Hi, next one for you: a kit from which children of eight and up build a self-balancing robot on two wheels and program it by wireless from a phone or tablet. The finished robot has a face, brings a full 66 mm drink can (0.36 kg) to the sofa, and holds up a target for paper balls. Children will take it apart and build other things, so nobody may reach the electrics, and everything must fit our building system: 10 mm grid, peg holes 7.7 mm with an 8.4 x 0.6 mm recess at the mouth, cross axles 6 mm over the arms with arms 2 mm thick. They should also see coloured status lights from outside.

With the can aboard it should do at least 0.6 m/s and catch itself after a nudge that tips it 10 degrees. Schools keep built models on shelves, so closed up it may be 220 mm wide, 150 deep and 350 high at most, and under 750 g with its cells. Supply is 9 V from cells that any supermarket sells, and rechargeable ones must work too. It has to pass IEC 62115, so the cells need a tool to get at and no loose screw may be left lying about.

The customer is an educational toy publisher who sells through the big chains. We're planning 30,000 kits a year, and they reopen the price every autumn, so aim for 25 euros ex works without cells, and don't make me pay for two moulds where one will do. We're a toy moulding shop: we hold 0.02 mm on push fits, but we cut no metal, and the bench that puts the electrics together is a few people with screwdrivers and soldering irons.

# The design

## What the can and the nudge ask of the wheels

I estimate the robot at 0.615 kg, so with a can it is 0.975 kg, or 4.8 N on each wheel. Holding a 10 degree lean takes a thrust of 0.975 × 9.81 × tan 10° = 1.7 N, and recovery takes more. The wheels reverse all the time, so the drive must run freely both ways with little play.

The size limits set the stack. A drive base that ends 92.5 mm above the floor and a basket with its deck at 80 mm above that leave 177 mm for the target. A basket 100 mm deep leaves 50 mm for face and mast, so the mast stands flat against the basket's rear rods.

## One closed base, everything else pegged

Everything electric goes into one closed base with system holes on top. A single moulded body would have fewer pieces, but it couldn't be rebuilt. Basket, face and target are therefore rods, frames and panels on the grid.

| Choice | Taken | Rejected, and why |
|---|---|---|
| Supply | six AA cells, 138 g | a 9 V block sags too far at motor currents; six C cells weigh about 390 g; a lithium pack adds a charger to the price |
| Motor place | 26 mm above the axle | on the axle line it takes the cells' room and lifts them |
| Reduction | three spur stages, 44.4:1 | a worm doesn't run freely backwards; two stages are too weak or too wide |
| Wheel bearings | plain, in the gear case and its cover | ball bearings add four bought parts to a price-led kit |

## Torque at the wheel

Each wheel has a 130-size brushed motor: 0.7 mN m rated, 3.6 mN m at stall. Through 40/11 × 40/12 × 44/12 = 44.4, at an efficiency of 0.73, the wheel gets 0.023 N m rated and 0.117 N m at stall.

- **Needed:** the overhung wheel puts about 13 N on the 9 mm bearing and 8 N on the 5 mm one. At a friction of 0.08 that is 6 mN m. Rolling at 0.02 adds 4.8 × 0.02 × 37.5 = 4 mN m, so steady running takes 10 of the 23.
- **Two stages of these gears** (13.3:1) would give about 8 mN m, which is too little. Two stages at the full ratio need 80-tooth wheels and a case about 45 mm wide, while the pod is 44 mm inside.
- **Speed:** 281 rpm unloaded on a 75 mm tyre is 1.10 m/s, and about 0.8 m/s at rated torque, after the losses in bridge and fuse.
- **Thrust:** 2 × 0.117 / 0.0375 = 6.2 N at the motors' full 1 A. Through bridge and fuse a stalled motor draws only about 0.75 A. That leaves 4.7 N at standstill and 2.3 N at half speed, less 0.5 N for friction, against the 1.7 N. At 0.6 m/s it is 4.7 × (1 − 0.6 / 1.10) − 0.5 = 1.6 N.
- **Play:** 0.08 mm at each mesh adds up to about 0.6 degrees at the wheel. The axle's flanks, 0.04 mm loose, can add up to 0.8 degrees in each socket.

Both drives are the same unit, one turned half round, and one compound gear serves in four places. That saves moulds, which the price needs.

## The wheel's overhang

The tread's centre lies 21.5 mm outside the hub. The ABS cross axle has a section modulus of about 11.8 mm³, so a can gives 4.8 × 21.5 / 11.8 = 9 MPa. At 40 MPa it bends, which is 22 N a wheel. A child who leans on the robot can do that. The axle is a system piece that pulls out and is cheap to replace, but this stays open: it needs a stronger plastic or a shorter overhang before release. Ribs in the pod hold the foot of the gear case, so that the overhang doesn't bend the case's ears.

## A basket on one rod

Three rods carry the floor, and only the middle one stands on the base. Four long pins join it to the cover and two join it to the side frames. The two side pins see the most: both drives at stall give at most 234 N mm, and over 2 × 36 mm³ that is 3 MPa.

The can stands on two polyethylene strips. At worst each takes 1.8 N in the middle of a 50 mm span: 1.8 × 50 / 4 / 3.2 mm³ = 7 MPa. The same moulding serves as the mast.

The deck with the face is a lid on two joint pins, 7.5 mm journals in 7.7 mm holes, and opens by 143 degrees. Its weight holds it at both ends. Open, it leaves 68.5 mm between the front rod and the mast's foot, which takes the can. The lid then hangs behind the axle, and the can, midway in that gap, stands 11 mm ahead of it.

## Push fits for small hands

The rods' holes taper from 7.82 mm behind each mouth's recess to a 7.70 mm waist. Pegs are slit tubes that grip on a 7.79 mm land, and a collar sets their depth. With less than 0.1 mm of grip, the 0.02 mm that our moulds hold is essential. Whether a child of eight can push them home and pull them apart has to be tried.

## Materials and processes

At 30,000 kits a year moulds pay for every plastic piece, and most walls along the pull get 0.5 degrees of draft.

| Pieces | Material | Process |
|---|---|---|
| Lower shell, pod bands and caps, switch cap | ABS | injection moulding |
| Top cover, battery lid | PC, to let light through | injection moulding |
| Gear cases and covers | PA6 | injection moulding |
| Gears | acetal, which slides well on nylon and steel | injection moulding |
| Rods, frames, panels, pegs, pins, axles, rims | ABS | injection moulding |
| Mast, floor strips | HDPE, to flex | injection moulding |
| Tyres | TPE | injection moulding |
| Cell contacts | phosphor bronze, 0.3 mm | stamping, by a supplier |
| Boards | FR4 | reflow soldering, by a supplier |

Bought: motors, encoder magnets, 2 x 14 mm gear pins, cell springs, screws, the lid's threaded insert and retaining washer, switch, plugs and their sockets.

## Wires and faults

Six wires run from each motor's encoder board, under the motors, to a keyed plug on the main board. Two more bring the supply. None crosses a joint or shows outside. A 2 A fuse, a polarity guard and the slide switch come first. The bridge pulses the supply down to 6 V for the motors and chops at 1 A, and each motor has its own resettable fuse.

## Building and opening it

The bench clips in the contacts, lowers the finished drives into the pods from above, adds bands and caps, and drives four screws. Then come board, plugs and top cover. The cover's four screws go in from below through the empty cell bay, so none shows once the cells are in. The switch cap is pressed on last, from outside, and comes off first when the base is opened again. Pressing in gear pins and pinions and gluing the magnets takes more than screwdrivers and irons: a hand press and glue must be agreed, or a supplier must do it. The family adds cells, wheels and basket.

## Check against the brief

| Target | Result | Verdict |
|---|---|---|
| 220 x 150 x 350 mm, closed | 197 x 126 x 313 | missed: it fits upright, but at 12 degrees on the rear prop it is 102 + 58 = 160 deep, so on the shelf a stand of rods under the base must keep it upright; its height has to be worked out |
| Under 750 g | 615 g estimated | to be weighed |
| Full 66 mm can, 0.36 kg | 68.5 mm clear; 7 MPa in the floor, which yields at about 25; 9 MPa in the axle | room met, lid open; strength not shown: the floor's creep, and the turning axle's fatigue with torque and notches, have to be worked out |
| 0.6 m/s with the can | about 0.8 m/s at rated torque | met by calculation |
| Recovers from 10 degrees | about 1.8 N left at half speed and 1.6 N at 0.6 m/s, against 1.7 N | missed at 0.6 m/s; slower to be tested |
| 9 V, rechargeable too | six AA: 9 V or 7.2 V | met |
| Building system | grid, holes and cross as given | met if moulds hold 0.02 mm |
| IEC 62115 | one captive screw on the cell lid | to be tested |
| Electrics out of reach | closed base, its screws behind the cell lid; the slot for the lid's tongue is 1.9 mm high, the tongue's 1.7 mm and its play, as 3.9 mm would leave a gap of 2.1 mm for a paper clip | closed to fingers and, at the tongue, to a paper clip; missed at the switch, whose cap pulls off and bares a window of 11.8 x 6 mm: it must be held from inside; then to be tested with a thin probe |
| Lights, wireless | both on the main board, under a cover drawn in dark blue | the cover needs a tint that passes the lights' colours; then to be tested |
| 30,000 a year | moulded and stamped pieces | suited |
| No needless moulds | left and right share all but the mirrored fins | met if both fins come from one two-cavity mould |
| 25 euros | | not costed: pieces, moulds and bench time have to be added up before release |

Weak spots:
- The axle bends at 22 N a wheel.
- With a can aboard, the thrust no longer holds a 10 degree forward lean from about 0.6 m/s. It takes a stronger 130-size motor, with bridge and fuses to match, sized by working out a whole catch at 0.6 m/s; that costs current and heat.
- There is no brake, so the robot falls over when it is switched off. Props in front and behind, built from our rods, must catch it just beyond 10 degrees from its balance, lid open or shut; their length has to be worked out.
- With the lid open it balances at a lean. Its target then hangs 14 mm above the floor, 137 mm behind the axle, and touches about 6 degrees back from upright, so it must come off before the robot carries a can. The buyer must say whether that will do; if not, the target has to move off the lid.
- The polyethylene mast gives way under a hard push.
- With both motors stalled, I estimate that the bridge gets to about 100 °C. The controller shuts off a stalled motor after two seconds, and this needs a test.

Next, as the model that follows has neither the props nor the stronger motor yet, nor the stand of rods for the shelf:

1. Work out the props and the stand, then tip a robot onto its props, switched off and with a full can.
2. Try the lid and the probe in the tongue's slot.
3. Choose the motor, then redo the sums for torque and heat, and work out the price.
4. Secure the switch cap, and size the axle for fatigue and a child's lean.

All four hold up the release.

design.py (build123d, millimetres) builds the pieces and their assembly, and ends with product, the parts list, where each made piece names the folder of its shop programs. Its other words: bodies: what moves as one, the first standing still; joins: how the copies of a body hold; joints: a tree, each at 0 in the pose drawn; holds_by: the pair that keeps a setting, or hand, or load; flexible: thin and springy; stops: copies that meet at the end of a range; couples: gears, screws, belts and cables; rolls: how it runs on the floor; cables: drawn only; order: each copy with the way it comes from, and how far; show: about six seconds of the product at work; along: threaded on before the wire is fixed; carries: the load of its use; yearly: how many are made in a year; spec: the ratings, loads, sizes and flows of such a product; drives: what moves each axis; tools: tool points with their payload; balances: it walks, flies, swims or balances. Part 1 of 3:

FILE: design.py
import functools
import math

from build123d import *


DRAFT = 0.5  # degrees, on the walls along a mould's pull; teeth, small seats and low walls go without
LEAN, BORE_LEAN = math.tan(math.radians(DRAFT)), math.tan(math.radians(0.6))  # a peg hole has a little more
LOW = (Align.CENTER, Align.CENTER, Align.MIN)
BOTH = (1, -1)

PITCH = 10
PLAY = 0.1  # each side of a rod stands this far inside its cell; also the play of what only locates
HOLE, HOLE_TOP, MOUTH, MOUTH_DEEP = 7.7, 7.82, 8.4, 0.6  # a bore at its waist and at its ends, and the recess at each mouth for the collar of a peg or pin
COLLAR_D, COLLAR_T = MOUTH - 2 * PLAY, 2 * MOUTH_DEEP - PLAY
ROOT_D, SHANK_D, LAND = HOLE_TOP - 0.02, HOLE + 0.02, 1.2  # a shank tapers with its hole, fills it and takes the bending; a short land near its tip grips
SLIT_GRIP, SOLID_GRIP = 0.09, 0.06  # a land over the waist, on a slit end and on a solid one; both stay elastic, and a thumb seats them
STUD_REACH, STUD_DISC, STUD_WEB, STUD_BORE, TIP = 4.9, 2, 1.6, 5.6, 0.3
END_HOLE = 9.4  # depth of a frame's edge hole and of the cover's middle sockets
POCKET_W, POCKET_OUT, POCKET_IN, POCKET_DEEP, POCKET_SHALLOW, POCKET_LEAST = 3.4, 3.7, 1.9, 2.8, 1.4, 1
CORNER_POCKET = [(4, 4), (2.6, 4), (4, 2.6)]
BOSS_D, WAIST = 9.8, 2.8  # a panel's boss, and where the mould's pins meet in it
PEG_L, PEG_SLOT_L, PIN_L, PIN_SLOT_L, PIN_BORE, PIN_SLOT = 9, 2.8, 18.6, 4.5, 5.4, 1.6
JOINT_D = HOLE - 2 * PLAY  # running end of the joint pin
BUTTON_D, BUTTON_H, BUTTON_SHANK, BUTTON_BORE = 8.6, 5, 8, 5
STRIP_T, STRIP_BOSS = 1.4, 4.5
STRIP_HOLES = (-50, -40, -20, 0, 20, 40)
EYE_R, EYE_T, EYE_WALL, EYE_BLOCK, EYE_BORE, EYE_HOLE_ANGLE = 20, 9.4, 1.1, 7, 4.6, 14.5

# Panels: outlines are (across, along); a facet is three points (across, along, height) of the outer face
SKIN = 1.5
FRONT_OUTLINE = [(4.5, -35), (35, -16.5), (35, 16.5), (4.5, 35)]
FRONT_RIDGE = [((0, 0, 19), (5, 0, 19), (0, 5, 19)), ((0, 12, 19), (5, 12, 19), (0, 35, 13.5)),
               ((5.5, 0, 19), (5.5, 5, 19), (20, 0, 9)), ((4.5, 35, 13.5), (5.5, 12, 19), (20, 25.5, 6))]
FRONT_WING = [((14, 0, 15), (14, 5, 15), (35, 0, 3)), ((14, 2.5, 15), (30, 19, 6), (14, 7.5, 12)), ((14, 0, 15), (14, 5, 15), (10, 0, 13))]
FRONT_RECESS = [((21, 0, 9), (21, 5, 9), (33, 0, 4)), ((18.5, 0, 12.4), (18.5, 5, 12.4), (21, 0, 9)),  # floor, inner wall and sides of the hollow in each wing
                *[((18.5, s * 3.5, 12.4), (31.5, s * 15.5, 5), (21, s * 4.5, 9)) for s in BOTH]]
FRONT_WINDOWS = [[(9, 24.5), (14, 22), (13, 15.5), (10, 15)], [(6, 2.2), (11, 5), (12.7, 3.4), (12.7, 0), (6, 0)]]
FRONT_TUBES = [(0, 0, 9.6), (0, 20, 9.6), (20, 20, 0), (30, 0, 0)]  # across, along, foot; one pitch long, mirrored both ways
TARGET_OUTLINE = [(5.6, -5.6), (19, 58), (38.2, 101.5), (35.5, 105.1), (27.5, 105.1), (24.8, 102.8), (10, 85.3)]
TARGET_FACETS = [((0, -5, 4.2), (5, -5, 4.2), (0, 55, 11.6)), ((0, 55, 11.6), (5, 55, 11.6), (0, 105, 5.5)),
                 ((4.5, -5, 4.2), (8, 55, 11.6), (19.5, 57, 2.9)), ((8, 55, 11.6), (36, 105, 5.5), (19.5, 57, 2.9))]
TARGET_WINDOWS = [[(24.5, 96.5), (26.5, 95), (22, 87.5), (21, 83.5), (18, 75.5), (17.5, 84), (19, 90.5)],
                  [(16, 86), (15.3, 78), (14.5, 71), (10, 64), (10, 71.5), (11.8, 81.5)],
                  [(24, 78.5), (25, 77.5), (18, 60.5), (11.5, 58.5), (13.8, 63), (17, 64.3), (20.3, 72.8)],
                  [(9.3, 54), (16.8, 56), (15.8, 50.8), (11.6, 48.3), (8.3, 25), (6.5, 25)]]
TARGET_HOLES, TARGET_PINS, TARGET_TIP = (0, 10, 20, 40, 60, 70, 80), (0, 20), (30, 100)
TARGET_SEAT, TARGET_SEAT_D, TARGET_SEAT_BOSS, TARGET_SHORT = 3.5, 8.8, 11, 1.8
BROW_OUTLINE = [(5.5, -26.5), (11, -31), (25, -22.5), (25, 31), (20, 36.5), (15, 32), (15, 24)]
BROW_SLOPE = ((11, 0, 11.4), (11, 5, 11.4), (25, 0, 3.4))
BROW_SKIRT = [BROW_SLOPE, ((0, 0, 10.6), (5, 0, 10.6), (0, 5, 10.6)), ((0, 21, 10), (5, 21, 10), (0, 26, 5))]
BROW_EAR = [BROW_SLOPE, ((0, 0, 6.8), (5, 0, 6.8), (0, 5, 6.8))]
BROW_CREST = [((0, -27, 16.5), (5, -27, 16.5), (0, 2, 19.9)), ((0, 2, 19.9), (5, 2, 19.9), (0, 12, 19)),
              ((7, 0, 19), (7, 5, 19), (11.3, 0, 10.5)), ((5.5, -26.5, 16.6), (11, -31, 12.4), (7, -5, 19.8))]
BROW_BACK = [(11, 20), (24.5, 9.6), (30, 9.6), (30, 20)]  # along, height: the crest is open behind
BROW_HOLES = [(20, -20), (20, 0), (20, 30)]
BROW_PAD_Y, BROW_PAD_LOW, BROW_HIGH = -10, 10, 20.2
BROW_WINDOW = [(-9, 10.8), (12.5, 10.8), (8, 15.8), (-6.5, 15.2)]  # along, height
BROW_LIP, BROW_CREASE = (1.2, 1.2), [(25.5, 12.5), (25.5, 13.1), (17, 21.6), (17, 21)]  # lip along the skirt: thickness, height of its edge
BROW_GILLS, BROW_GILL_PITCH, BROW_GILL_Y, BROW_GILL_Z, BROW_GILL = 4, 3.2, -18, 14, (4.4, 1.3, 0.4)
FIN_OUTLINE = [(-9.7, -5), (-9.7, -6.5), (-2, -19), (17, -38.5), (19.5, -40), (50, -40), (49.5, -37), (36.5, -22), (33, -19), (9.7, -5.8), (9.7, -5)]
FIN_FACETS = [((-10, -5.5, 11), (10, -5.5, 11), (33, -19, 13.3)), ((-5, -5.5, 11), (33, -19, 13.3), (3, -19, 11.2)),  # each fin laps over the next
              ((3, -19, 11.2), (33, -19, 13.3), (25, -30, 8.5)), ((-5, -30, 6.4), (25, -30, 8.5), (25, -40, 2.6))]
FIN_WINDOW = [(4.5, -14), (13, -16.5), (18.5, -23), (32, -27), (33, -28.8), (14.5, -27.5)]
FIN_ROOT, FIN_OUT, FIN_GAP, FIN_TIP = 5.5, 11, 0.3, (30, -35)

# Wheels
TYRE_R, TYRE_W, TYRE_WALL, TREAD_REPEATS, TREAD_DEEP = 37.5, 30, 3.8, 8, 2
RIM_W, RIM_FLANGE_R, RIM_SEAT_R, RIM_BORE_R, RIM_FLANGE_T, RIM_X = 25, 24.8, 23.1, 21.5, 1.5, 71
RIM_SPOKES, RIM_DISC_T, RIM_HUB_D, RIM_HUB_L, RIM_WINDOW = 12, 2.8, 9.4, 8, (12, 20.3)
TYRE_SEAT_R = 0.98 * RIM_SEAT_R  # the beads are stretched onto the rim
AXLE_L, AXLE_D, AXLE_ARM, AXLE_COLLAR = 30, 6, 2, (8, 1.5)
AXLE_PLAY, AXLE_GRIP = 0.04, 0.06  # its flanks carry the torque; lands on the tips of two opposite arms grip, and stay elastic
AXLE_Z = TYRE_R

# Drive base; heights from the axle
WALL = 2
BASE_X, BASE_Y, BASE_CORNER = 44.5, 35, 4.5
BASE_LOW, BASE_RIM, BASE_TOP = -12, 15.5, 55
COVER_BELLY, COVER_TOP_Y = (31.3, 35), 24
KEY_W, KEY_H = 7.5, 1.8
POD_X, POD_Y, POD_CENTRE, POD_CHAMFER, POD_SEAMS = 65, 24, 8, 2.8, (21.5, 38)
POD_IN = BASE_X + PLAY
CAP_STEP, CAP_R, CAP_BLEND = 0.3, 9, 2.5
TONGUE, TONGUE_H = 0.95, 1.5
LUG_T, LUG_D, POD_SCREW = 1.8, 5.8, (39.3, 18.8)
CHEEK_H = 5.5
SLOT_W, SILL_W, SILL_OUT = 14.6, 17.2, 1
SOCKET_DEEP, SOCKET_WALL = 5.3, 1.4
SOCKETS = [*[(i * PITCH, 0, END_HOLE) for i in range(-3, 4)], *[(i * PITCH, s * PITCH, SOCKET_DEEP) for i in (-2, 0, 2) for s in BOTH]]  # x, y, depth
GROOVE_W, GROOVE_DEEP, NODE_R = 0.7, 0.3, 4.5
NODES = [(20, 41), (20, 50), (38.5, 41), (38.5, 30.5)]  # the circuit pattern that is cut in the cover's mould: across, height
END_GROOVE, END_GROOVE_Z = (40.5, 2, 0.9), 35.5  # round each corner of the cover: where it starts, width, depth
TRACES = [[(4.3, 18.5), (4.3, 53.5)], [(0, 23.5), (4.3, 23.5)], [(4.3, 29.5), (16.2, 38.5)], [(24.4, 41.8), (34.4, 43)], [(26, 17.5), (26, 23.7), (42, 23.7)]]
SCREW_D, SCREW_HEAD, SCREW_PILOT, SCREW_CLEAR, SCREW_SHORT, SCREW_LONG = 2.2, 4.2, 1.7, 2.4, 9.5, 13
PILLAR, PILLAR_D, PILLAR_BORE, PILLAR_FLOOR, SPIGOT_D, COVER_POST_D = (25, 18.5), 8.2, 5.4, 1.6, 4.4, 6.2

# Cell compartment for six IEC LR6 (AA) cells
CELL_D, CELL_L, CELL_PITCH, CELL_STAGGER, CELL_Z = 14.3, 50.3, 13.8, 5, -3
CELLS = [((i - 2.5) * CELL_PITCH, CELL_Z + CELL_STAGGER * (i % 2)) for i in range(6)]
CELL_ROOM, CRADLE_Y, CRADLE_T = 7.35, 13, 1.3  # radius of a bed for the largest cell; ribs that bed the cells
ROOF, ROOF_T = CELL_Z + CELL_STAGGER + CELL_ROOM - 0.05, 1.8
RIB_Y, RIB_T, RIB_LOW = 27.3, 2, -8.9
LID_T, LID_SLIDE, LID_STEP_Y, LID_SCREW_Y = 1.7, 1.7, 30, 31.2
SLOT_H = LID_T + 2 * PLAY  # no higher than the lid's tongue and its play, so that a paper clip stays out
LID_SCREW_D, LID_SCREW_PITCH, LID_SCREW_L, LID_SCREW_THREAD, LID_SCREW_WAIST, LID_SCREW_CLEAR = 2.5, 0.45, 10, 4, 1.8, 2.7  # captive, as IEC 62115 asks
RETAINER_D, RETAINER_BORE, RETAINER_T = 4.8, 2, 0.5
INSERT_D, INSERT_L, INSERT_UP = 3.5, 4, LID_SCREW_THREAD + 0.6  # the undone screw's thread hangs free under the insert
GUARD_W, GUARD_PROUD, GUARD_LOW, GUARD_PLAY = 5.2, 0.6, -6.2, 0.3  # shoulders beside each contact: an LR6's pip (5.5 x 1) reaches between them, its flat end doesn't
POLE_MARK, POLE_MARK_Y = (5, 1.2, 0.3), 7
CONTACT_T, CONTACT_R, CONTACT_HIGH, CONTACT_PINCH, CONTACT_SPAN = 0.3, 0.7, 15, 0.05, RIB_T + 0.05
CLIP_L, CLIP_ANGLE = 5, 3.5  # both legs press: the plate stands CONTACT_PINCH in the rib, and the back leg closes in by 0.25 at its knee
BRIDGE_W, BRIDGE_TAG, TERMINAL_W, TERMINAL_TAG = 22, (1, 25), 8, (18, 3)  # a tag: its length, and the angle at which it leaves the rib
BRIDGE_FORK = (GUARD_W + 2 * GUARD_PLAY, GUARD_LOW - GUARD_PLAY - RIB_LOW)  # width, and where it starts above the rib's edge
PLATE_Y = RIB_Y + CONTACT_PINCH - CONTACT_T
SPRING_WIRE, SPRING_BASE, SPRING_TIP, SPRING_TURNS, SPRING_FREE = 0.5, 7.2, 3.8, 4, 8  # 4 to 6 N on cells from 49.2 to 50.5 long
SPRING_L = 2 * PLATE_Y - CELL_L

# Gear train; places are (y, z) from the axle
MODULE, SHIFT, BACKLASH = 0.5, 0.3, 0.08
MOTOR_TEETH, WHEEL_TEETH, PINION_TEETH, OUTPUT_TEETH = 11, 40, 12, 44
RATIO = WHEEL_TEETH / MOTOR_TEETH * WHEEL_TEETH / PINION_TEETH * OUTPUT_TEETH / PINION_TEETH
TRAIN_ANGLES = (60, 160, 50)  # from the output to the second gear, to the first, to the motor
WHEEL_W, PINION_W, OUTPUT_W, MOTOR_PINION_W = 2.5, 5.5, 4, 4.5
GEAR_PIN, GEAR_PIN_L, GEAR_PIN_SEAT, GEAR_PIN_GRIP = 2, 14, 4, 0.02  # ISO 2338 pins, pressed to the floor of their seats in the case
GEAR_PIN_PLAY, GEAR_PIN_SPARE, GEAR_BOSS_D, LEAD_IN = 0.06, 0.8, 4.4, 0.5  # the cover's holes steady them, and have room for a pin 0.5 over length
CASE_X, CASE_WALL, CASE_DEEP, CASE_COVER_T = 44.6, 1.5, 14.3, 1.5
CASE_OUTLINE, CASE_CORNERS = [(5.6, -13.4), (19.5, 0.5), (19.5, 36.4)], (13, 6, 2)
CASE_SCREWS, CASE_BOSS_D = [(-15, 3.5), (15.3, 27)], 5
GEAR_GAP, END_FLOAT = 1, 0.15  # between wheels that overlap; at each end of a compound gear
FIRST_X, SECOND_X, OUTPUT_X = (2 + n * (WHEEL_W + GEAR_GAP) for n in range(3))  # inner face of each gear from the case's seat
JOURNAL_D, JOURNAL_L, SHOULDER_D, HUB_D, HUB_END, AXLE_SOCKET, RUN = 5, 4.4, 6.4, 9, 17.4, 7.4, 0.2
GREASE_D, GREASE_DEEP = 1.2, 2.2  # pockets at the unloaded sides of both wheel bearings; they, the pins and the teeth are packed with PTFE grease
EAR_T, SLEEVE_L, SLEEVE_GRIP, CRUSH_R, CRUSH_LEAD = 2, 8, 0.15, 0.4, 0.3
POD_BACK, FOOT_Y, FOOT_Z, FOOT_PLAY = 1.5, 4, -7, 0.05  # wall between cells and pod; the ribs that hold the case's foot

# 130-size motor, its encoder and the main board
MOTOR_D, MOTOR_FLATS, MOTOR_L, MOTOR_CAP, MOTOR_TABS, MOTOR_TAB_Y = 20.1, 15.1, 25, 5, 3, 6.6
MOTOR_SHAFT, MOTOR_SHAFT_L, MOTOR_TAIL, MOTOR_BOSS, MOTOR_BOSS_H = 2, 9, 8, 6.1, 1.6
MOTOR_RPM, MOTOR_RATED, MOTOR_STALL, TRAIN_EFFICIENCY = 12500, 0.0007, 0.0036, 0.73
MAGNET_D, MAGNET_T = 6, 3
ENCODER_W, ENCODER_UP, ENCODER_DOWN, ENCODER_T, ENCODER_PADS, ENCODER_BORE, TAB_HOLE, WIRE_HOLE = 19, 8.5, 13.5, 1, -11, 3, 2.2, 0.9
BOARD_X, BOARD_Y, BOARD_Z, BOARD_T, BOARD_NOTCH_Y = 36, 25.5, 36.5, 1.6, 19.5
PH_PITCH, PH_HOLE, PH_BACK, PH_FRONT, PH_HIGH, PH_END, PH_PLUG_OUT = 2, 0.75, 1.35, 6.25, 4.8, 1.95, 2  # JST PH, side entry
MOTOR_SOCKET, POWER_SOCKET = (8.5, -9), (32, 7.5)
SWITCH_X, SWITCH_Y, SWITCH_BODY, SWITCH_LEVER, SWITCH_TRAVEL, SWITCH_PINS, SWITCH_HOLE = 13.5, 18, (12.7, 8, 6.9), (4, 4, 3), 4, 4.7, 1.6
KNOB, KNOB_SOCKET, KNOB_GRIP, KNOB_OVERRUN = (6.4, 5.4, 11), 3.6, 0.08, 0.7
KNOB_FLANGE, KNOB_SEAT, KNOB_SLANT = (16.4, 8, 1.5), 7.4, 18  # the flange lies outside the cover's sloping wall and shuts its window
WIRE_D, WIRE_BEND = 1, 3.5

# Basket; heights from the top of the base
TOP = AXLE_Z + BASE_TOP
SIDE_X, FRONT_Y, REAR_Y = 50, -50, 40
HINGE_K, DECK_K = 55, 70
CAN_Y = -11  # a 66 mm can stands midway between the front rod and the foot of the open lid's mast
LID_AJAR, LID_OPEN = 1, 143  # degrees; the deck swings back on two joint pins


# ---------------------------------------------------------------- shared features

def brick(x0, x1, y0, y1, z0, z1):
    return Solid.make_box(abs(x1 - x0), abs(y1 - y0), abs(z1 - z0), Plane((min(x0, x1), min(y0, y1), min(z0, z1))))


def cone(d, z0, z1, at=(0, 0), grow=-1):
    """A drafted round of diameter d at z0; grow, in drafts: -1 narrows toward z1, 1 widens, 0 is a cylinder."""
    plane = Plane((*at, z0), z_dir=(0, 0, z1 - z0))
    if not grow:
        return Solid.make_cylinder(d / 2, abs(z1 - z0), plane)
    return Solid.make_cone(d / 2, d / 2 + grow * LEAN * abs(z1 - z0), abs(z1 - z0), plane)


def rib(x, y, w, length, z0, z1, grow=-1):
    """A drafted block of w by length at z0."""
    with BuildPart() as block:
        with BuildSketch(Plane.XY.offset(z0)):
            with Locations((x, y)):
                Rectangle(w, length)
        extrude(amount=abs(z1 - z0), dir=(0, 0, z1 - z0), taper=-grow * DRAFT)
    return block.part


def turned(*points):
    """The round about Z whose outline runs through the (radius, z) points."""
    with BuildPart() as round_:
        with BuildSketch(Plane.XZ):
            Polygon(*points, align=None)
        revolve(axis=Axis.Z)
    return round_.part


def mirrored(half):
    return [*half, *[(-x, y) for x, y in half[::-1]]]


def outline(points):
    return Face(Wire.make_polygon([(*p, 0) for p in (points if area(points) > 0 else points[::-1])]))


def area(points):
    return sum(a[0] * b[1] - a[1] * b[0] for a, b in zip(points, [*points[1:], points[0]]))


def prism(points, z0, z1):
    return Solid.extrude(Pos(0, 0, z0) * outline(points), (0, 0, z1 - z0))


def drafted(points, z0, z1):
    """A prism with this outline at z0 that narrows toward z1."""
    with BuildPart() as block:
        extrude(Pos(0, 0, z0) * outline(points), abs(z1 - z0), dir=(0, 0, z1 - z0), taper=DRAFT)
    return block.part


def facing(origin, way):
    return Plane(origin, z_dir=way).location


def crush_ribs(places, z0, z1):
    """Thin rounds along Z that yield in a press fit, with a lead-in at both ends."""
    bead = turned((0, z0), (CRUSH_R / 3, z0), (CRUSH_R, z0 + CRUSH_LEAD), (CRUSH_R, z1 - CRUSH_LEAD), (CRUSH_R / 3, z1), (0, z1))
    return [Pos(*at) * bead for at in places]


# ---------------------------------------------------------------- kit: rods and frames

def hole_outline(waist):
    """Outline (radius, depth) of a peg hole from its mouth to its waist."""
    top = max(HOLE_TOP / 2, HOLE / 2 + BORE_LEAN * (waist - MOUTH_DEEP))
    return [(0, 0), (MOUTH / 2, 0), ((MOUTH - PLAY) / 2, MOUTH_DEEP), (top, MOUTH_DEEP), (HOLE / 2, waist)]


@functools.cache
def through_hole(length=PITCH):
    half = [(r, length / 2 - depth) for r, depth in hole_outline(length / 2)]
    return turned(*half, *[(r, -z) for r, z in half[-2::-1]])


@functools.cache
def socket(depth, waist=PITCH / 2):
    """A blind peg hole from its mouth at z = 0 inward along +Z; below its waist it is straight."""
    return turned(*hole_outline(waist), *[(HOLE / 2, depth)] * (depth > waist), (0, depth))


def open_socket(high):
    """A peg hole that opens out again, with draft, above its waist."""
    return turned(*hole_outline(WAIST), (HOLE / 2 + BORE_LEAN * (high - WAIST), high), (0, high))


def bar(length, width, high=PITCH, inset=PLAY, grow=-1, corner=0):
    """A block that is drafted both ways from its middle plane."""
    with BuildPart() as block:
        with BuildSketch() as plan:
            Rectangle(length - 2 * inset, width - 2 * inset)
            if corner:
                fillet(plan.vertices(), corner)
        extrude(amount=high / 2, both=True, taper=-grow * DRAFT)
    return block.part


def pockets(seams, deep):
    """The small three-cornered pockets between neighbouring holes; a seam is (x, y, angle of the rod)."""
    corner = [(-POCKET_W / 2, POCKET_OUT), (0, POCKET_IN), (POCKET_W / 2, POCKET_OUT)]
    faces = [drafted(corner, s * PITCH / 2, s * (PITCH / 2 - deep)) for s in BOTH]
    return [Location((x, y, 0), angle + turn) * p for x, y, angle in seams for turn in (0, 180) for p in faces]


def row(count, step=PITCH):
    return [(i - (count - 1) / 2) * step for i in range(count)]


def corner_pockets(cells):
    """The smallest pockets, outside a corner hole; a cell is (x, y, the quarter that its corner lies in)."""
    faces = [drafted(CORNER_POCKET, s * PITCH / 2, s * (PITCH / 2 - POCKET_LEAST)) for s in BOTH]
    return [Location((x, y, 0), 90 * quarter) * p for x, y, quarter in cells for p in faces]


def gripping_end(reach, grip, land=LAND):
    """Outline (radius, length) of a shank's rise to the land that grips, and of its tip."""
    crest, end = (HOLE + grip) / 2, reach - TIP
    return [(SHANK_D / 2, end - land - TIP), (crest, end - land), (crest, end), (HOLE / 2 - TIP, reach)]


@functools.cache
def stud():
    """A disc on a cross of webs, along +X."""
    neck, r = STUD_REACH - STUD_DISC, ROOT_D / 2
    with BuildPart() as piece:
        add([brick(-TIP, neck, -w, w, -h, h) for w, h in ((HOLE, STUD_WEB / 2), (STUD_WEB / 2, HOLE))] + [brick(neck, STUD_REACH, -HOLE, HOLE, -HOLE, HOLE)])
        add(Rot(0, 90, 0) * turned((0, -TIP), (r, -TIP), *gripping_end(STUD_REACH, SOLID_GRIP), (0, STUD_REACH)), mode=Mode.INTERSECT)
    return piece.part


def hollow_stud():
    """A tube along +X."""
    bore = STUD_BORE / 2
    return Rot(0, 90, 0) * turned((bore, 0), (0, 0), (0, -TIP), (ROOT_D / 2, -TIP), *gripping_end(STUD_REACH, SOLID_GRIP), (bore + 0.05, STUD_REACH))


def plain_rod(holes):
    end = row(holes)[-1]
    with BuildPart() as rod:
        add(bar(holes * PITCH, PITCH))
        add([Pos(x, 0) * through_hole() for x in row(holes)] + pockets([(x, 0, 0) for x in row(holes - 1)], POCKET_DEEP), mode=Mode.SUBTRACT)
        add(corner_pockets([(end, 0, 0), (-end, 0, 1), (-end, 0, 2), (end, 0, 3)]), mode=Mode.SUBTRACT)
    return rod.part


def make_rod_5():
    return plain_rod(5)


def make_rod_9():
    return plain_rod(9)


def make_rod_11():
    return plain_rod(11)


def dual_rod(cells, end_holes):
    """Upright holes and cross holes take turns; the middle one is a cross hole."""
    inner = row(cells - 2 * end_holes)
    with BuildPart() as rod:
        add(bar(cells * PITCH, PITCH))
        add([Pos(x, 0) * Rot(90 * (round(x / PITCH) % 2 == 0), 0, 0) * through_hole() for x in inner], mode=Mode.SUBTRACT)
        add(pockets([(x, 0, 0) for x in row(len(inner) - 1)], POCKET_SHALLOW), mode=Mode.SUBTRACT)
        if end_holes:
            add([facing((s * cells * PITCH / 2, 0, 0), (-s, 0, 0)) * socket(PITCH) for s in BOTH], mode=Mode.SUBTRACT)
    return rod.part


def make_dual_rod_9():
    return dual_rod(9, True)


def make_dual_rod_3():
    return dual_rod(3, False)


def frame_posts(squares):
    return [x + s * 2 * PITCH for x in row(squares, 5 * PITCH) for s in (-1, 1)]


def frame(squares):
    """One or two squares of 5 x 5 holes; each post has an edge hole at its foot and a hollow stud at its head."""
    posts, edge = frame_posts(squares), 2.5 * PITCH
    cells = {(x, y) for x in row(5 * squares) for y in row(5) if x in posts or abs(y) == 2 * PITCH}
    closed = {(x, -2 * PITCH) for x in posts}
    seams = [(x + dx / 2, y + dy / 2, angle) for x, y in sorted(cells) for dx, dy, angle in ((PITCH, 0, 0), (0, PITCH, 90))
             if (x + dx, y + dy) in cells and not {(x, y), (x + dx, y + dy)} <= closed]
    with BuildPart() as piece:
        add(bar(5 * squares * PITCH, 5 * PITCH))
        add([Pos(x, 0) * bar(3 * PITCH, 3 * PITCH, inset=-PLAY, grow=1) for x in row(squares, 5 * PITCH)], mode=Mode.SUBTRACT)
        add([Location((x, edge, 0), 90) * hollow_stud() for x in posts])
        add([Pos(x, y) * through_hole() for x, y in sorted(cells - closed)], mode=Mode.SUBTRACT)
        near_closed = lambda seam: any(math.dist(seam[:2], c) < PITCH for c in closed)
        add(pockets([s for s in seams if not near_closed(s)], POCKET_DEEP) + pockets([s for s in seams if near_closed(s)], POCKET_LEAST), mode=Mode.SUBTRACT)
        add(corner_pockets([(posts[-1], 2 * PITCH, 0), (posts[0], 2 * PITCH, 1)]), mode=Mode.SUBTRACT)
        add([facing((x, -edge, 0), (0, 1, 0)) * socket(END_HOLE) for x in posts], mode=Mode.SUBTRACT)
    return piece.part


def make_side_frame():
    return frame(2)


def make_square_frame():
    return frame(1)


def make_dual_frame():
    """3 x 13: two dual rails on four cross bars, with two studs at one end."""
    upright, across = row(7, 2 * PITCH), row(6, 2 * PITCH)
    with BuildPart() as piece:
        add(bar(13 * PITCH, 3 * PITCH, corner=1.2))
        add([Pos(x, 0) * bar(3 * PITCH, PITCH, inset=-PLAY, grow=1) for x in row(3, 4 * PITCH)], mode=Mode.SUBTRACT)
        add([Pos(6.5 * PITCH, s * PITCH) * stud() for s in BOTH])
        add([Pos(x, s * PITCH) * through_hole() for x in upright for s in BOTH] + [Pos(x, 0) * through_hole() for x in row(4, 4 * PITCH)], mode=Mode.SUBTRACT)
        add([facing((x, s * 1.5 * PITCH, 0), (0, -s, 0)) * socket(PITCH + 1) for x in across for s in BOTH], mode=Mode.SUBTRACT)
        add(pockets([(x, s * PITCH, 0) for x in row(12) for s in BOTH], POCKET_SHALLOW), mode=Mode.SUBTRACT)
    return piece.part


def make_adapter():
    """Two cells: a hole along it at +X, a cross hole at -X, and a stud parallel to the cross hole."""
    with BuildPart() as piece:
        add(bar(2 * PITCH, PITCH))
        add(Location((PITCH / 2, -PITCH / 2, 0), -90) * stud())
        add([Pos(-PITCH / 2, 0) * Rot(90, 0, 0) * through_hole(), facing((PITCH, 0, 0), (-1, 0, 0)) * socket(PITCH)], mode=Mode.SUBTRACT)
    return piece.part


def spoke_bore():
    """The stepped hole across the middle of the quarter rod."""
    inner, outer = EYE_R - PITCH / 2, EYE_R + PITCH / 2
    return facing((0, 0, 0), (1, -1, 0)) * turned((0, inner - 1), (EYE_BORE / 2, inner - 1), (EYE_BORE / 2 + 0.04, inner + 2.5), (HOLE / 2 - 0.3, inner + 4), (HOLE / 2 - 0.2, outer + 1), (0, outer + 1))


def butt_pocket():
    """Cores out the quarter rod's end, square to its spoke."""
    return Plane((0, -EYE_R - 1.3, 0), x_dir=(1, -1, 0), z_dir=(1, 1, 0)) * rib(0, 0, 3.2, EYE_T - 3, -3, 5.2)


def make_quarter_rod():
    """A quarter ring about the origin, from a stud at +X down to a butt end at -Y."""
    outer, inner = EYE_R + PITCH / 2 - PLAY, EYE_R - PITCH / 2 + PLAY
    half, tip = EYE_T / 2, 1.5 * LEAN * EYE_T / 2
    hole_at = (EYE_R * math.cos(math.radians(EYE_HOLE_ANGLE)), -EYE_R * math.sin(math.radians(EYE_HOLE_ANGLE)))
    spoke = facing((0, 0, 0), (1, -1, 0))
    with BuildSketch() as channel:
        Circle(outer - EYE_WALL)
        Circle(inner + EYE_WALL, mode=Mode.SUBTRACT)
        Polygon((EYE_BLOCK, hole_at[1]), (EYE_BLOCK, -outer), (outer, -outer), (outer, hole_at[1]), align=None, mode=Mode.INTERSECT)
        with Locations(hole_at):
            Circle(PITCH / 2 + PLAY / 4, mode=Mode.SUBTRACT)
    with BuildPart() as recess:
        extrude(Pos(0, 0, half) * channel.sketch, POCKET_DEEP, dir=(0, 0, -1), taper=2 * DRAFT)
        mirror(about=Plane.XY)
        add(spoke * cone(EYE_T - 0.2, 0, outer, grow=0), mode=Mode.SUBTRACT)
    with BuildPart() as rod:
        add(turned((inner, 0), (inner + tip, half), (outer - tip, half), (outer, 0), (outer - tip, -half), (inner + tip, -half)))
        add(Pos(outer, -outer) * bar(2 * outer, 2 * outer, inset=PLAY), mode=Mode.INTERSECT)
        add(recess.part, mode=Mode.SUBTRACT)
        add(Location((EYE_R, 0, 0), 90) * stud())
        add(Pos(*hole_at) * through_hole(), mode=Mode.SUBTRACT)
        add([spoke_bore(), butt_pocket()], mode=Mode.SUBTRACT)
    return rod.part


def make_flexible_rod():
    """The mast, and the strips of the basket's floor."""
    first, second, *singles = STRIP_HOLES
    with BuildPart() as strip:
        with BuildSketch():
            with Locations(((first + singles[-1]) / 2, 0)):
                Rectangle(singles[-1] - first + PITCH - 2 * PLAY, PITCH - 2 * PLAY)
        extrude(amount=STRIP_T, taper=DRAFT)
        with BuildSketch():
            with Locations(((first + second) / 2, 0)):
                SlotCenterToCenter(second - first, BOSS_D - PLAY)
            with Locations(*[(x, 0) for x in singles]):
                Circle((BOSS_D - PLAY) / 2)
        extrude(amount=STRIP_BOSS, taper=DRAFT)
        add([Pos(x, 0, STRIP_BOSS / 2) * through_hole(STRIP_BOSS) for x in STRIP_HOLES], mode=Mode.SUBTRACT)
    return strip.part


def split_pin(length, slit, runs=False):
    """A tube along X with a collar in the middle, slit so that its ends spring; if it runs, its +X half is a smooth journal."""
    half, bore, shoulder = length / 2, PIN_BORE / 2, COLLAR_T / 2
    shank = [(SHANK_D / 2, PITCH / 2), *gripping_end(half, SLIT_GRIP, 2 * LAND)] if half > PITCH / 2 else gripping_end(half, SLIT_GRIP)  # a long pin catches behind the waist
    grips = [(COLLAR_D / 2, shoulder), (ROOT_D / 2, shoulder), *shank, (bore, half)]
    journal = [(COLLAR_D / 2, shoulder), (JOINT_D / 2, shoulder), (JOINT_D / 2, half - TIP), (JOINT_D / 2 - TIP / 2, half), (bore, half)]
    with BuildPart() as pin:
        add(Rot(0, 90, 0) * turned((bore - LEAN * half, 0), *[(r, -z) for r, z in grips[::-1]], *(journal if runs else grips)))
        with BuildSketch():
            with Locations((half, 0), (-half, 0)):
                SlotOverall(2 * slit, PIN_SLOT)
        extrude(amount=PITCH, both=True, mode=Mode.SUBTRACT)
    return pin.part


def make_peg():
    return split_pin(PEG_L, PEG_SLOT_L)


def make_fixed_pin():
    return split_pin(PIN_L, PIN_SLOT_L)


def make_joint_pin():
    return split_pin(PIN_L, PIN_SLOT_L, runs=True)


def make_button_pin():
    """Head at -X; at +X half a collar, and a plain shank that grips in the waist of each hole that it passes."""
    bore, r = BUTTON_BORE / 2, (HOLE + SOLID_GRIP) / 2
    with BuildPart() as pin:
        add(Rot(0, 90, 0) * turned((bore, -BUTTON_H), (BUTTON_D / 2 - TIP, -BUTTON_H), (BUTTON_D / 2, TIP - BUTTON_H), (BUTTON_D / 2, 0), (COLLAR_D / 2, 0), (COLLAR_D / 2, COLLAR_T / 2),
                                   (r, COLLAR_T / 2), (r, BUTTON_SHANK - TIP), (r - TIP, BUTTON_SHANK), (bore - LEAN * (BUTTON_H + BUTTON_SHANK), BUTTON_SHANK)))
    return pin.part


# ---------------------------------------------------------------- kit: yellow panels

def flip(facets, across=True, along=False):
    """The facets with their mirror images."""
    signs = [(a, b) for a in BOTH[:1 + across] for b in BOTH[:1 + along]]
    return [tuple((a * x, b * y, z) for x, y, z in facet) for facet in facets for a, b in signs]


def roof(facets, wall):
    """The solid under all these facets, each let down by wall."""
    with BuildPart() as solid:
        add(brick(-70, 70, -70, 130, -20, 30))
        done = []
        for facet in facets:
            a, b, c = map(Vector, facet)
            normal = (b - a).cross(c - a).normalized()
            normal *= math.copysign(1, normal.Z)
            if not any((normal - n).length < 1e-6 for n in done):
                split(bisect_by=Plane(a - normal * wall, z_dir=normal), keep=Keep.BOTTOM)
                done.append(normal)
    return solid.part


def roofs(groups, wall=0):
    with BuildPart() as solid:
        add([roof(facets, wall) for facets in groups])
    return solid.part


FRONT_WINGS = [[*flip(FRONT_WING, across=False, along=True), wall] for wall in FRONT_RECESS]
FRONT_ROOFS = [flip(FRONT_RIDGE, along=True), *[[tuple((s * x, y, z) for x, y, z in f) for f in wing] for wing in FRONT_WINGS for s in BOTH]]
FRONT_PLACES = sorted({(a * x, b * y, foot) for x, y, foot in FRONT_TUBES for a in BOTH for b in BOTH})
TARGET_ROOFS = [flip([*TARGET_FACETS[:2], flank]) for flank in TARGET_FACETS[2:]]
TARGET_PLACES = [(0, v) for v in TARGET_HOLES] + [(s * TARGET_TIP[0], TARGET_TIP[1]) for s in BOTH]
BROW_ROOFS = [flip(BROW_SKIRT), flip(BROW_EAR), flip(BROW_CREST)]
BROW_PLACES = [(s * x, y) for x, y in BROW_HOLES for s in BOTH]
BROW_PAD = [(0, BROW_PAD_Y + y) for y in row(3)]
FIN_PLACES = [(FIN_TIP[0] + x, FIN_TIP[1]) for x in row(2)]


def oval(at, holes, angle, z0, z1, grow):
    """One drafted boss round a row of holes."""
    with BuildPart() as boss:
        with BuildSketch(Plane.XY.offset(z0)):
            with Locations(at):
                SlotCenterToCenter((holes - 1) * PITCH, BOSS_D + (grow < 0) * 0.2, rotation=angle)
        extrude(amount=z1 - z0, taper=-grow * DRAFT)
    return boss.part


def under_skin(bosses, groups):
    """The bosses, ending inside the skin."""
    with BuildPart() as cut:
        add(bosses)
        add(roofs(groups, SKIN / 3), mode=Mode.INTERSECT)
    return cut.part


def make_front_plate():
    windows = [[(a * x, b * y) for x, y in w] for w in FRONT_WINDOWS for a in BOTH for b in BOTH]
    with BuildPart() as tubes:
        add([cone(BOSS_D + 0.15, foot + PITCH, foot, (x, y), 1.6) for x, y, foot in FRONT_PLACES])
        add(roofs(FRONT_ROOFS, SKIN * 2 / 3), mode=Mode.SUBTRACT)
    with BuildPart() as plate:
        add(roofs(FRONT_ROOFS))
        add(drafted(mirrored(FRONT_OUTLINE), 0, 25), mode=Mode.INTERSECT)
        add(roofs(FRONT_ROOFS, SKIN), mode=Mode.SUBTRACT)
        add([prism(w, 0, 25) for w in windows], mode=Mode.SUBTRACT)
        add(tubes.part)
        add(under_skin([cone(BOSS_D, foot, foot + PITCH, (x, y), 1) for x, y, foot in FRONT_PLACES], FRONT_ROOFS))
        add([Pos(*place) * open_socket(PITCH + 5) for place in FRONT_PLACES], mode=Mode.SUBTRACT)
    return plate.part


def make_target():
    with BuildPart() as plate:
        add(roofs(TARGET_ROOFS))
        add(prism(mirrored(TARGET_OUTLINE), 0, 15), mode=Mode.INTERSECT)
        add(roofs(TARGET_ROOFS, SKIN), mode=Mode.SUBTRACT)
        add([prism([(s * x, y) for x, y in w], 0, 15) for w in TARGET_WINDOWS for s in BOTH], mode=Mode.SUBTRACT)
        singles = [p for p in TARGET_PLACES if p[0] or p[1] == TARGET_HOLES[3]]
        add(under_skin([oval((0, TARGET_HOLES[1]), 3, 90, 0, 15, 1), oval((0, TARGET_HOLES[5]), 3, 90, TARGET_SHORT, 15, 1), *[cone(BOSS_D, TARGET_SHORT, 15, p, 1) for p in singles],
                        *[cone(TARGET_SEAT_BOSS, 0, 15, (0, v), 1) for v in TARGET_PINS]], TARGET_ROOFS))
        seats, step = [(0, v) for v in TARGET_PINS], TARGET_SEAT - MOUTH_DEEP  # the button pins' heads lie sunk, over a short bore that grips all along
        add([Pos(*p) * open_socket(15) for p in TARGET_PLACES if p not in seats], mode=Mode.SUBTRACT)
        add([cut for p in seats for cut in (cone(TARGET_SEAT_D, TARGET_SEAT, 15, p, 1), cone(MOUTH, step, TARGET_SEAT, p, 1), cone(HOLE, step, 0, p, 1))], mode=Mode.SUBTRACT)
    return plate.part


def make_brow():
    length, wide, deep = BROW_GILL
    with BuildPart() as gills:
        with BuildSketch(Plane.YZ):
            with Locations(*[(BROW_GILL_Y + y, BROW_GILL_Z + y / 8) for y in row(BROW_GILLS, BROW_GILL_PITCH)]):
                SlotOverall(length, wide, rotation=85)
        extrude(amount=15, both=True)
        add([prism([(s * x, y) for x, y in BROW_CREASE], 0, 15) for s in BOTH])
        add(roofs(BROW_ROOFS, deep), mode=Mode.SUBTRACT)
    with BuildPart() as pad:
        add(oval((0, BROW_PAD_Y), 3, 90, BROW_PAD_LOW + 4, BROW_HIGH, -1))
        add(roofs(BROW_ROOFS, SKIN * 2 / 3), mode=Mode.SUBTRACT)
    with BuildPart() as hollow:
        add(roofs(BROW_ROOFS, SKIN))
        edge = max(x for x, _ in BROW_OUTLINE)
        add([brick(s * (edge - BROW_LIP[0]), s * (edge + 1), -40, 40, BROW_LIP[1], BROW_HIGH) for s in BOTH], mode=Mode.SUBTRACT)
    with BuildPart() as brow:
        add(roofs(BROW_ROOFS))
        add(drafted(mirrored(BROW_OUTLINE), 0, 25), mode=Mode.INTERSECT)
        add(hollow.part, mode=Mode.SUBTRACT)
        add([Plane.YZ * prism(BROW_WINDOW, -20, 20), Plane.YZ * prism(BROW_BACK, -20, 20), gills.part], mode=Mode.SUBTRACT)
        add(pad.part)
        add(under_skin([*[cone(BOSS_D - 0.2, 0, 15, p, 1.5) for p in BROW_PLACES], oval((0, BROW_PAD_Y), 3, 90, BROW_PAD_LOW, 25, 1)], BROW_ROOFS))
        add([Pos(*p) * open_socket(15) for p in BROW_PLACES] + [Pos(*p, BROW_PAD_LOW) * open_socket(15) for p in BROW_PAD], mode=Mode.SUBTRACT)
    return brow.part


def fin_root():
    return rib(0, -FIN_ROOT / 2 - PLAY / 2, 2 * PITCH + PLAY, FIN_ROOT - PLAY, FIN_OUT + 2 * PLAY, PLAY)


def make_left_fin():
    """Root under the deck at y = 0, blade hanging toward -Y, outer face toward +Z."""
    with BuildPart() as fin:
        add(roofs([FIN_FACETS]))
        add(prism(FIN_OUTLINE, 0, 20), mode=Mode.INTERSECT)
        add(roofs([FIN_FACETS], SKIN), mode=Mode.SUBTRACT)
        add(prism(FIN_WINDOW, 0, 20), mode=Mode.SUBTRACT)
        add(fin_root())
        add(under_skin([oval(FIN_TIP, 2, 0, FIN_GAP, 15, 1)], [FIN_FACETS]))
        add([Pos(*p, FIN_GAP) * open_socket(15) for p in FIN_PLACES], mode=Mode.SUBTRACT)
        add([facing((x, 0, PITCH / 2), (0, -1, 0)) * socket(FIN_ROOT + 0.5) for x in row(2)], mode=Mode.SUBTRACT)
    return fin.part


def make_right_fin():
    with BuildPart() as fin:
        add(make_left_fin())
        mirror(about=Plane.YZ, mode=Mode.REPLACE)
    return fin.part


# ---------------------------------------------------------------- wheels

def cross():
    with BuildSketch() as section:
        Rectangle(AXLE_D + 1, AXLE_ARM)
        Rectangle(AXLE_ARM, AXLE_D + 1)
        Circle(AXLE_D / 2, mode=Mode.INTERSECT)
    return section.sketch


AXLE_X = CASE_X + HUB_END - AXLE_SOCKET


def make_axle():
    """Along X from the end that goes into the drive; the rim stops on its collar.
    Only the upright arms have lands, two in each socket: they spring the hub oval, so that a child can push it on and pull it off."""
    collar_d, collar_t = AXLE_COLLAR
    stop, r, full = RIM_X - AXLE_X, (AXLE_D - AXLE_PLAY) / 2, (AXLE_D + AXLE_GRIP) / 2
    in_gear = [(x, full) for x in (1, AXLE_SOCKET - LAND - TIP)]
    in_rim = [(stop + (RIM_HUB_L - LAND) / 2 + x, full + LEAN * abs(x)) for x in row(2, RIM_HUB_L / 2)]  # one on each side of the socket's waist, so that the wheel clicks on
    lands = [point for x, crest in in_gear + in_rim for point in ((r, x - TIP), (crest, x), (crest, x + LAND), (r, x + LAND + TIP))]
    with BuildPart() as axle:
        for angle, grips in ((0, []), (90, lands)):
            with BuildPart():
                with BuildSketch(Plane.YZ):
                    Rectangle(AXLE_D + 1, AXLE_ARM - AXLE_PLAY, rotation=angle)
                extrude(amount=AXLE_L)
                add(Rot(0, 90, 0) * turned((0, 0), (r - LEAD_IN, 0), (r, LEAD_IN), *grips, (r, AXLE_L - LEAD_IN), (r - LEAD_IN, AXLE_L), (0, AXLE_L)), mode=Mode.INTERSECT)
        add(Rot(0, 90, 0) * cone(collar_d, stop - collar_t, stop, grow=0))
    return axle.part


def make_rim():
    """About Z, from the spoked inner face at z = 0."""
    bore = RIM_BORE_R - LEAN * (RIM_W - RIM_DISC_T)
    near, far = RIM_WINDOW
    with BuildPart() as rim:
        add(turned((0, 0), (RIM_FLANGE_R, 0), (RIM_FLANGE_R, RIM_FLANGE_T), (RIM_SEAT_R, RIM_FLANGE_T), (RIM_SEAT_R, RIM_W - RIM_FLANGE_T), (RIM_FLANGE_R, RIM_W - RIM_FLANGE_T),
                   (RIM_FLANGE_R, RIM_W), (RIM_BORE_R, RIM_W), (bore, RIM_DISC_T), (near - 1.6, RIM_DISC_T), (near - 1.7, WALL), (RIM_HUB_D / 2 + 0.1, WALL), (RIM_HUB_D / 2, RIM_HUB_L), (0, RIM_HUB_L)))
        with BuildSketch() as window:
            slope = math.tan(math.pi / RIM_SPOKES)
            Polygon((near, 1.1 - near * slope), (far, 1.1 - far * slope), (far, far * slope - 1.1), (near, near * slope - 1.1), align=None)
            fillet(window.vertices(), 1.8)
        opening = extrude(amount=RIM_DISC_T + 1, taper=-DRAFT, mode=Mode.PRIVATE)
        add([Rot(0, 0, 360 * i / RIM_SPOKES) * opening for i in range(RIM_SPOKES)], mode=Mode.SUBTRACT)
        for z, tip, wide in ((RIM_DISC_T - 1, bore - 1.1, 1.3), (15, RIM_BORE_R - 0.4, 1)):
            with BuildSketch(Plane.XY.offset(z)):
                with Locations((tip, 0)):
                    Rectangle(RIM_BORE_R + 0.5 - tip, wide, align=(Align.MIN, Align.CENTER))
        stiffener = loft(ruled=True, mode=Mode.PRIVATE)
        add([Rot(0, 0, 360 * (i + 0.5) / RIM_SPOKES) * stiffener for i in range(RIM_SPOKES)])
        extrude(Pos(0, 0, RIM_HUB_L / 2) * cross(), RIM_HUB_L / 2, both=True, taper=-DRAFT, mode=Mode.SUBTRACT)
    return rim.part


def make_tyre():
    """About Z, middle plane at z = 0: a hollow section with a bead at each side."""
    r, half, seat = TYRE_R, TYRE_W / 2, TYRE_SEAT_R
    bead, floor = RIM_W / 2 - RIM_FLANGE_T, TYRE_R - TREAD_DEEP
    side = [(r, 5), (r - 0.2, half - 1.6), (r - 1.6, half), (RIM_FLANGE_R + 3, half), (RIM_FLANGE_R + 0.2, RIM_W / 2), (RIM_FLANGE_R + 0.2, bead), (seat, bead), (seat, bead - 2.2),
            (RIM_FLANGE_R + 2, bead - 1.5), (RIM_FLANGE_R + 5, bead), (r - TYRE_WALL - 2, bead - 0.5), (r - TYRE_WALL, bead - 3)]

    def groove(section, wide, angle):
        arc = math.degrees(wide / r)
        return Rot(0, 0, angle - arc / 2) * Solid.revolve(Plane.XZ * outline(section), arc, Axis.Z)

    over = [(r + 1, half + 1)]
    channel = [(r + 1, 2), (floor, 2), (floor - 0.4, half - 4), (r - 5, half - 1.8), (r - 9, half - 1.2), (r - 9, half + 1), *over]
    notch = [(r + 1, half - 2.6), (floor, half - 2.6), (r - 5, half - 2.2), (r - 8, half - 1.6), (r - 8, half + 1), *over]
    split_ = [(r + 1, 8.3), (floor - 0.3, 8.3), (floor - 1.2, half - 4), (r - 6, half - 2.4), (r - 8, half - 1.6), (r - 8, half + 1), *over]
    sipe = [(r + 1, 2), (r - 0.9, 2), (r - 1.8, half - 3.6), (r - 5, half - 1), (r - 5, half + 1), *over]
    low_lug = [(r + 1, 9), (r - 0.3, 9), (r - 1.2, half - 3.2), (r - 4.5, half - 0.6), (r - 8.5, half - 0.4), (r - 8.5, half + 1), *over]  # high and low shoulders take turns
    step = 360 / TREAD_REPEATS
    reach = 2 * math.pi * r / TREAD_REPEATS / 4
    crack = [(-reach, 8), (-reach / 2, 5.8), (0, 8), (reach / 2, 5.8), (reach, 8)]
    zigzag = Rot(0, 0, step / 2) * (Plane.YZ * prism([*crack, *[(u, v + 0.7) for u, v in crack[::-1]]], r - 1.4, r + 1))
    cuts = [groove(channel, 3, 0), *[groove(notch, 3, s * step / 6) for s in BOTH], groove(split_, 2.4, step / 2),
            *[groove(sipe, 0.6, s * step / 4) for s in BOTH], groove(low_lug, 2 * reach, step / 2), zigzag]
    with BuildPart() as tyre:
        add(turned(*side, *[(x, -z) for x, z in side[::-1]]))
        add([Rot(180 * k, 0, 0) * Rot(0, 0, step * (i + k / 2)) * cut for k in (0, 1) for i in range(TREAD_REPEATS) for cut in cuts], mode=Mode.SUBTRACT)
    return tyre.part


# ---------------------------------------------------------------- gear train; its Z runs outward along the axle

def along(start, teeth, angle):
    return (start[0] + MODULE * teeth / 2 * math.cos(math.radians(angle)), start[1] + MODULE * teeth / 2 * math.sin(math.radians(angle)))


def meshed(phase, teeth, mate, angle):
    """Where a tooth of the mate points, if one of this gear points at phase and the mate lies toward angle."""
    return angle + 180 + 180 / mate - (phase - angle) * teeth / mate


SECOND_AT = along((0, 0), OUTPUT_TEETH + PINION_TEETH, TRAIN_ANGLES[0])
FIRST_AT = along(SECOND_AT, WHEEL_TEETH + PINION_TEETH, TRAIN_ANGLES[1])
MOTOR_AT = along(FIRST_AT, WHEEL_TEETH + MOTOR_TEETH, TRAIN_ANGLES[2])
SECOND_PHASE = meshed(0, OUTPUT_TEETH, PINION_TEETH, TRAIN_ANGLES[0])
FIRST_PHASE = meshed(SECOND_PHASE, WHEEL_TEETH, PINION_TEETH, TRAIN_ANGLES[1])
MOTOR_PHASE = meshed(FIRST_PHASE, WHEEL_TEETH, MOTOR_TEETH, TRAIN_ANGLES[2])

EAR_LOW = POD_SEAMS[1] - LUG_T - EAR_T
GEAR_PINS = [(at, x - END_FLOAT - GEAR_PIN_SEAT) for at, x in ((FIRST_AT, FIRST_X), (SECOND_AT, SECOND_X))]  # place, and the floor of its seat


def involute(teeth, shift):
    """20 degree involute teeth, one of them on +X."""
    pitch_r, pressure = MODULE * teeth / 2, math.radians(20)
    base, tip, root = pitch_r * math.cos(pressure), pitch_r + MODULE * (1 + shift), pitch_r - MODULE * (1.25 - shift)
    inv = lambda a: math.tan(a) - a
    thick = MODULE * (math.pi / 2 + 2 * shift * math.tan(pressure)) - BACKLASH * (0.4 if shift > 0 else 0.6)
    half = lambda r: thick / (2 * pitch_r) + inv(pressure) - inv(math.acos(min(base / r, 1)))
    start, edges = max(base, root), []
    for k in range(teeth):
        point = lambda r, s, k=k: Vector(r, 0).rotate(Axis.Z, math.degrees(2 * math.pi * k / teeth + s * half(r)))
        edges += [Edge.make_three_point_arc(point(start, s), point(0.6 * start + 0.4 * tip, s), point(tip, s)) for s in BOTH]
        edges += [Edge.make_line(point(root, s), point(start, s)) for s in BOTH if start > root]
        edges += [Edge.make_line(point(tip, -1), point(tip, 1)), Edge.make_line(point(root, 1), point(root, -1, k + 1))]
    return Face(Wire.combine(edges)[0])


def make_motor_pinion():
    with BuildPart() as pinion:
        extrude(involute(MOTOR_TEETH, SHIFT), MOTOR_PINION_W, dir=(0, 0, 1))
        add(turned((0, 0), (MOTOR_SHAFT / 2 + 0.2, 0), (MOTOR_SHAFT / 2 - 0.03, 0.4), (MOTOR_SHAFT / 2 - 0.03, MOTOR_PINION_W), (0, MOTOR_PINION_W)), mode=Mode.SUBTRACT)
    return pinion.part


def make_compound_gear():
    with BuildPart() as gear:
        extrude(involute(WHEEL_TEETH, -SHIFT), WHEEL_W, dir=(0, 0, 1))
        add(turned((4.6, WHEEL_W), (4.8, WHEEL_W - 1), (7.4, WHEEL_W - 1), (7.6, WHEEL_W)), mode=Mode.SUBTRACT)
        extrude(involute(PINION_TEETH, SHIFT), WHEEL_W + PINION_W, dir=(0, 0, 1))
        add(turned((0, 0), (GEAR_PIN / 2 + 0.35, 0), (GEAR_PIN / 2 + 0.07, 0.3), (GEAR_PIN / 2 + 0.07, WHEEL_W + PINION_W), (0, WHEEL_W + PINION_W)), mode=Mode.SUBTRACT)
    return gear.part


def make_output_gear():
    """From the case's seat at z = 0: inner journal, shoulder, wheel, thrust collar, and the hub with the axle's socket."""
    face, collar = OUTPUT_X + OUTPUT_W, CASE_DEEP - RUN
    with BuildPart() as gear:
        extrude(Pos(0, 0, OUTPUT_X) * involute(OUTPUT_TEETH, -SHIFT), OUTPUT_W, dir=(0, 0, 1))
        add(turned((6.2, face), (6.4, face - 2), (8.4, face - 2), (8.6, face)), mode=Mode.SUBTRACT)
        add(turned((0, RUN), (JOURNAL_D / 2 - 0.3, RUN), (JOURNAL_D / 2 - 0.04, RUN + 0.3), (JOURNAL_D / 2, JOURNAL_L), (SHOULDER_D / 2 - 0.05, JOURNAL_L), (SHOULDER_D / 2, OUTPUT_X),
                   (6, OUTPUT_X + 1), (5.9, collar), (HUB_D / 2, collar), (HUB_D / 2, HUB_END - 0.4), (HUB_D / 2 - 0.4, HUB_END), (0, HUB_END)))
        add(cone(2.4, RUN, OUTPUT_X - 0.3), mode=Mode.SUBTRACT)
        extrude(Pos(0, 0, HUB_END - AXLE_SOCKET) * cross(), AXLE_SOCKET, mode=Mode.SUBTRACT)
    return gear.part


def case_plan(inset=0):
    with BuildSketch() as plan:
        Polygon(*mirrored(CASE_OUTLINE), align=None)
        for (_, y), radius in zip(CASE_OUTLINE, CASE_CORNERS):
            fillet([v for v in plan.vertices() if abs(v.Y - y) < 1e-6 and abs(abs(v.X) - _) < 1e-6], radius)
        if inset:
            offset(amount=-inset)
    return plan.sketch


def motor_plan(grow=0):
    with BuildSketch() as plan:
        Circle(MOTOR_D / 2 + grow)
        Rectangle(2 * MOTOR_D, MOTOR_FLATS + 2 * grow, mode=Mode.INTERSECT)
    return plan.sketch


def led_in(d, mouth, floor, at=(0, 0), grow=0):
    """A bore of diameter d at its floor, with a lead-in at its mouth; grow as for cone, toward the mouth."""
    r, way = d / 2 + grow * LEAN * abs(floor - mouth), math.copysign(1, floor - mouth)
    return Pos(*at) * turned((0, mouth), (r + LEAD_IN, mouth), (r, mouth + way * LEAD_IN), (d / 2, floor), (0, floor))


def grease_pockets(bore, mouth, way):
    return [cone(GREASE_D, mouth, mouth + way * GREASE_DEEP, (s * bore / 2, 0)) for s in BOTH]


def make_gear_case():
    """A cup from its seat at z = 0, with the motor's sleeve and two ears on its back."""
    with BuildPart() as case:
        extrude(Pos(0, 0, CASE_DEEP) * case_plan(), CASE_DEEP, dir=(0, 0, -1), taper=DRAFT)
        extrude(Pos(0, 0, CASE_DEEP) * case_plan(CASE_WALL), CASE_DEEP - CASE_WALL, dir=(0, 0, -1), taper=DRAFT, mode=Mode.SUBTRACT)
        extrude(Pos(*MOTOR_AT) * motor_plan(CASE_WALL), SLEEVE_L, dir=(0, 0, -1), taper=DRAFT)
        extrude(Pos(*MOTOR_AT) * motor_plan(PLAY), SLEEVE_L, dir=(0, 0, -1), taper=-DRAFT, mode=Mode.SUBTRACT)
        sunk = CRUSH_R - SLEEVE_GRIP
        grips = [*corners((MOTOR_D / 5, MOTOR_FLATS / 2 + sunk)), *[(s * (MOTOR_D / 2 + sunk), 0) for s in BOTH]]
        add([Pos(*MOTOR_AT) * bead for bead in crush_ribs(grips, 3 - SLEEVE_L, 1)])
        ear_out = CASE_X - POD_SCREW[0]
        add([rib(s * (POD_SCREW[1] - 0.5), EAR_LOW + EAR_T / 2, LUG_D + 1, EAR_T + 0.08, 1, -ear_out - LUG_D / 2) for s in BOTH])
        add([*[cone(GEAR_BOSS_D, 1, floor + GEAR_PIN_SEAT, at) for at, floor in GEAR_PINS], cone(JOURNAL_D + 3.4, 1, JOURNAL_L - RUN)])
        add([cone(GEAR_BOSS_D, 0, floor - 1, at) for at, floor in GEAR_PINS if floor < 1])
        for x, y in CASE_SCREWS:
            add([cone(CASE_BOSS_D + 0.2, 1, CASE_DEEP, (x, y)), rib(math.copysign(CASE_OUTLINE[1][0] - 2.4, x), y, 3, CASE_BOSS_D - 0.6, 1, CASE_DEEP)])
        add([cone(SCREW_PILOT + 0.05, CASE_DEEP, CASE_WALL + 1, at) for at in CASE_SCREWS], mode=Mode.SUBTRACT)
        add([led_in(GEAR_PIN - GEAR_PIN_GRIP, floor + GEAR_PIN_SEAT, floor, at) for at, floor in GEAR_PINS], mode=Mode.SUBTRACT)
        add([cone(JOURNAL_D + RUN, 0, JOURNAL_L, grow=1), *grease_pockets(JOURNAL_D + RUN, JOURNAL_L, -1), cone(MOTOR_BOSS + 0.1, 0, CASE_WALL, MOTOR_AT, 0)], mode=Mode.SUBTRACT)
        add([facing((s * POD_SCREW[1], EAR_LOW - 1, -ear_out), (0, 1, 0)) * cone(SCREW_CLEAR, 0, EAR_T + 2, grow=0) for s in BOTH], mode=Mode.SUBTRACT)
    return case.part


COVER_HOLES = [(at, floor + GEAR_PIN_SEAT + WHEEL_W + PINION_W + 2 * END_FLOAT - CASE_DEEP, max(floor + GEAR_PIN_L + GEAR_PIN_SPARE - CASE_DEEP, 0.2)) for at, floor in GEAR_PINS]  # place, mouth, floor
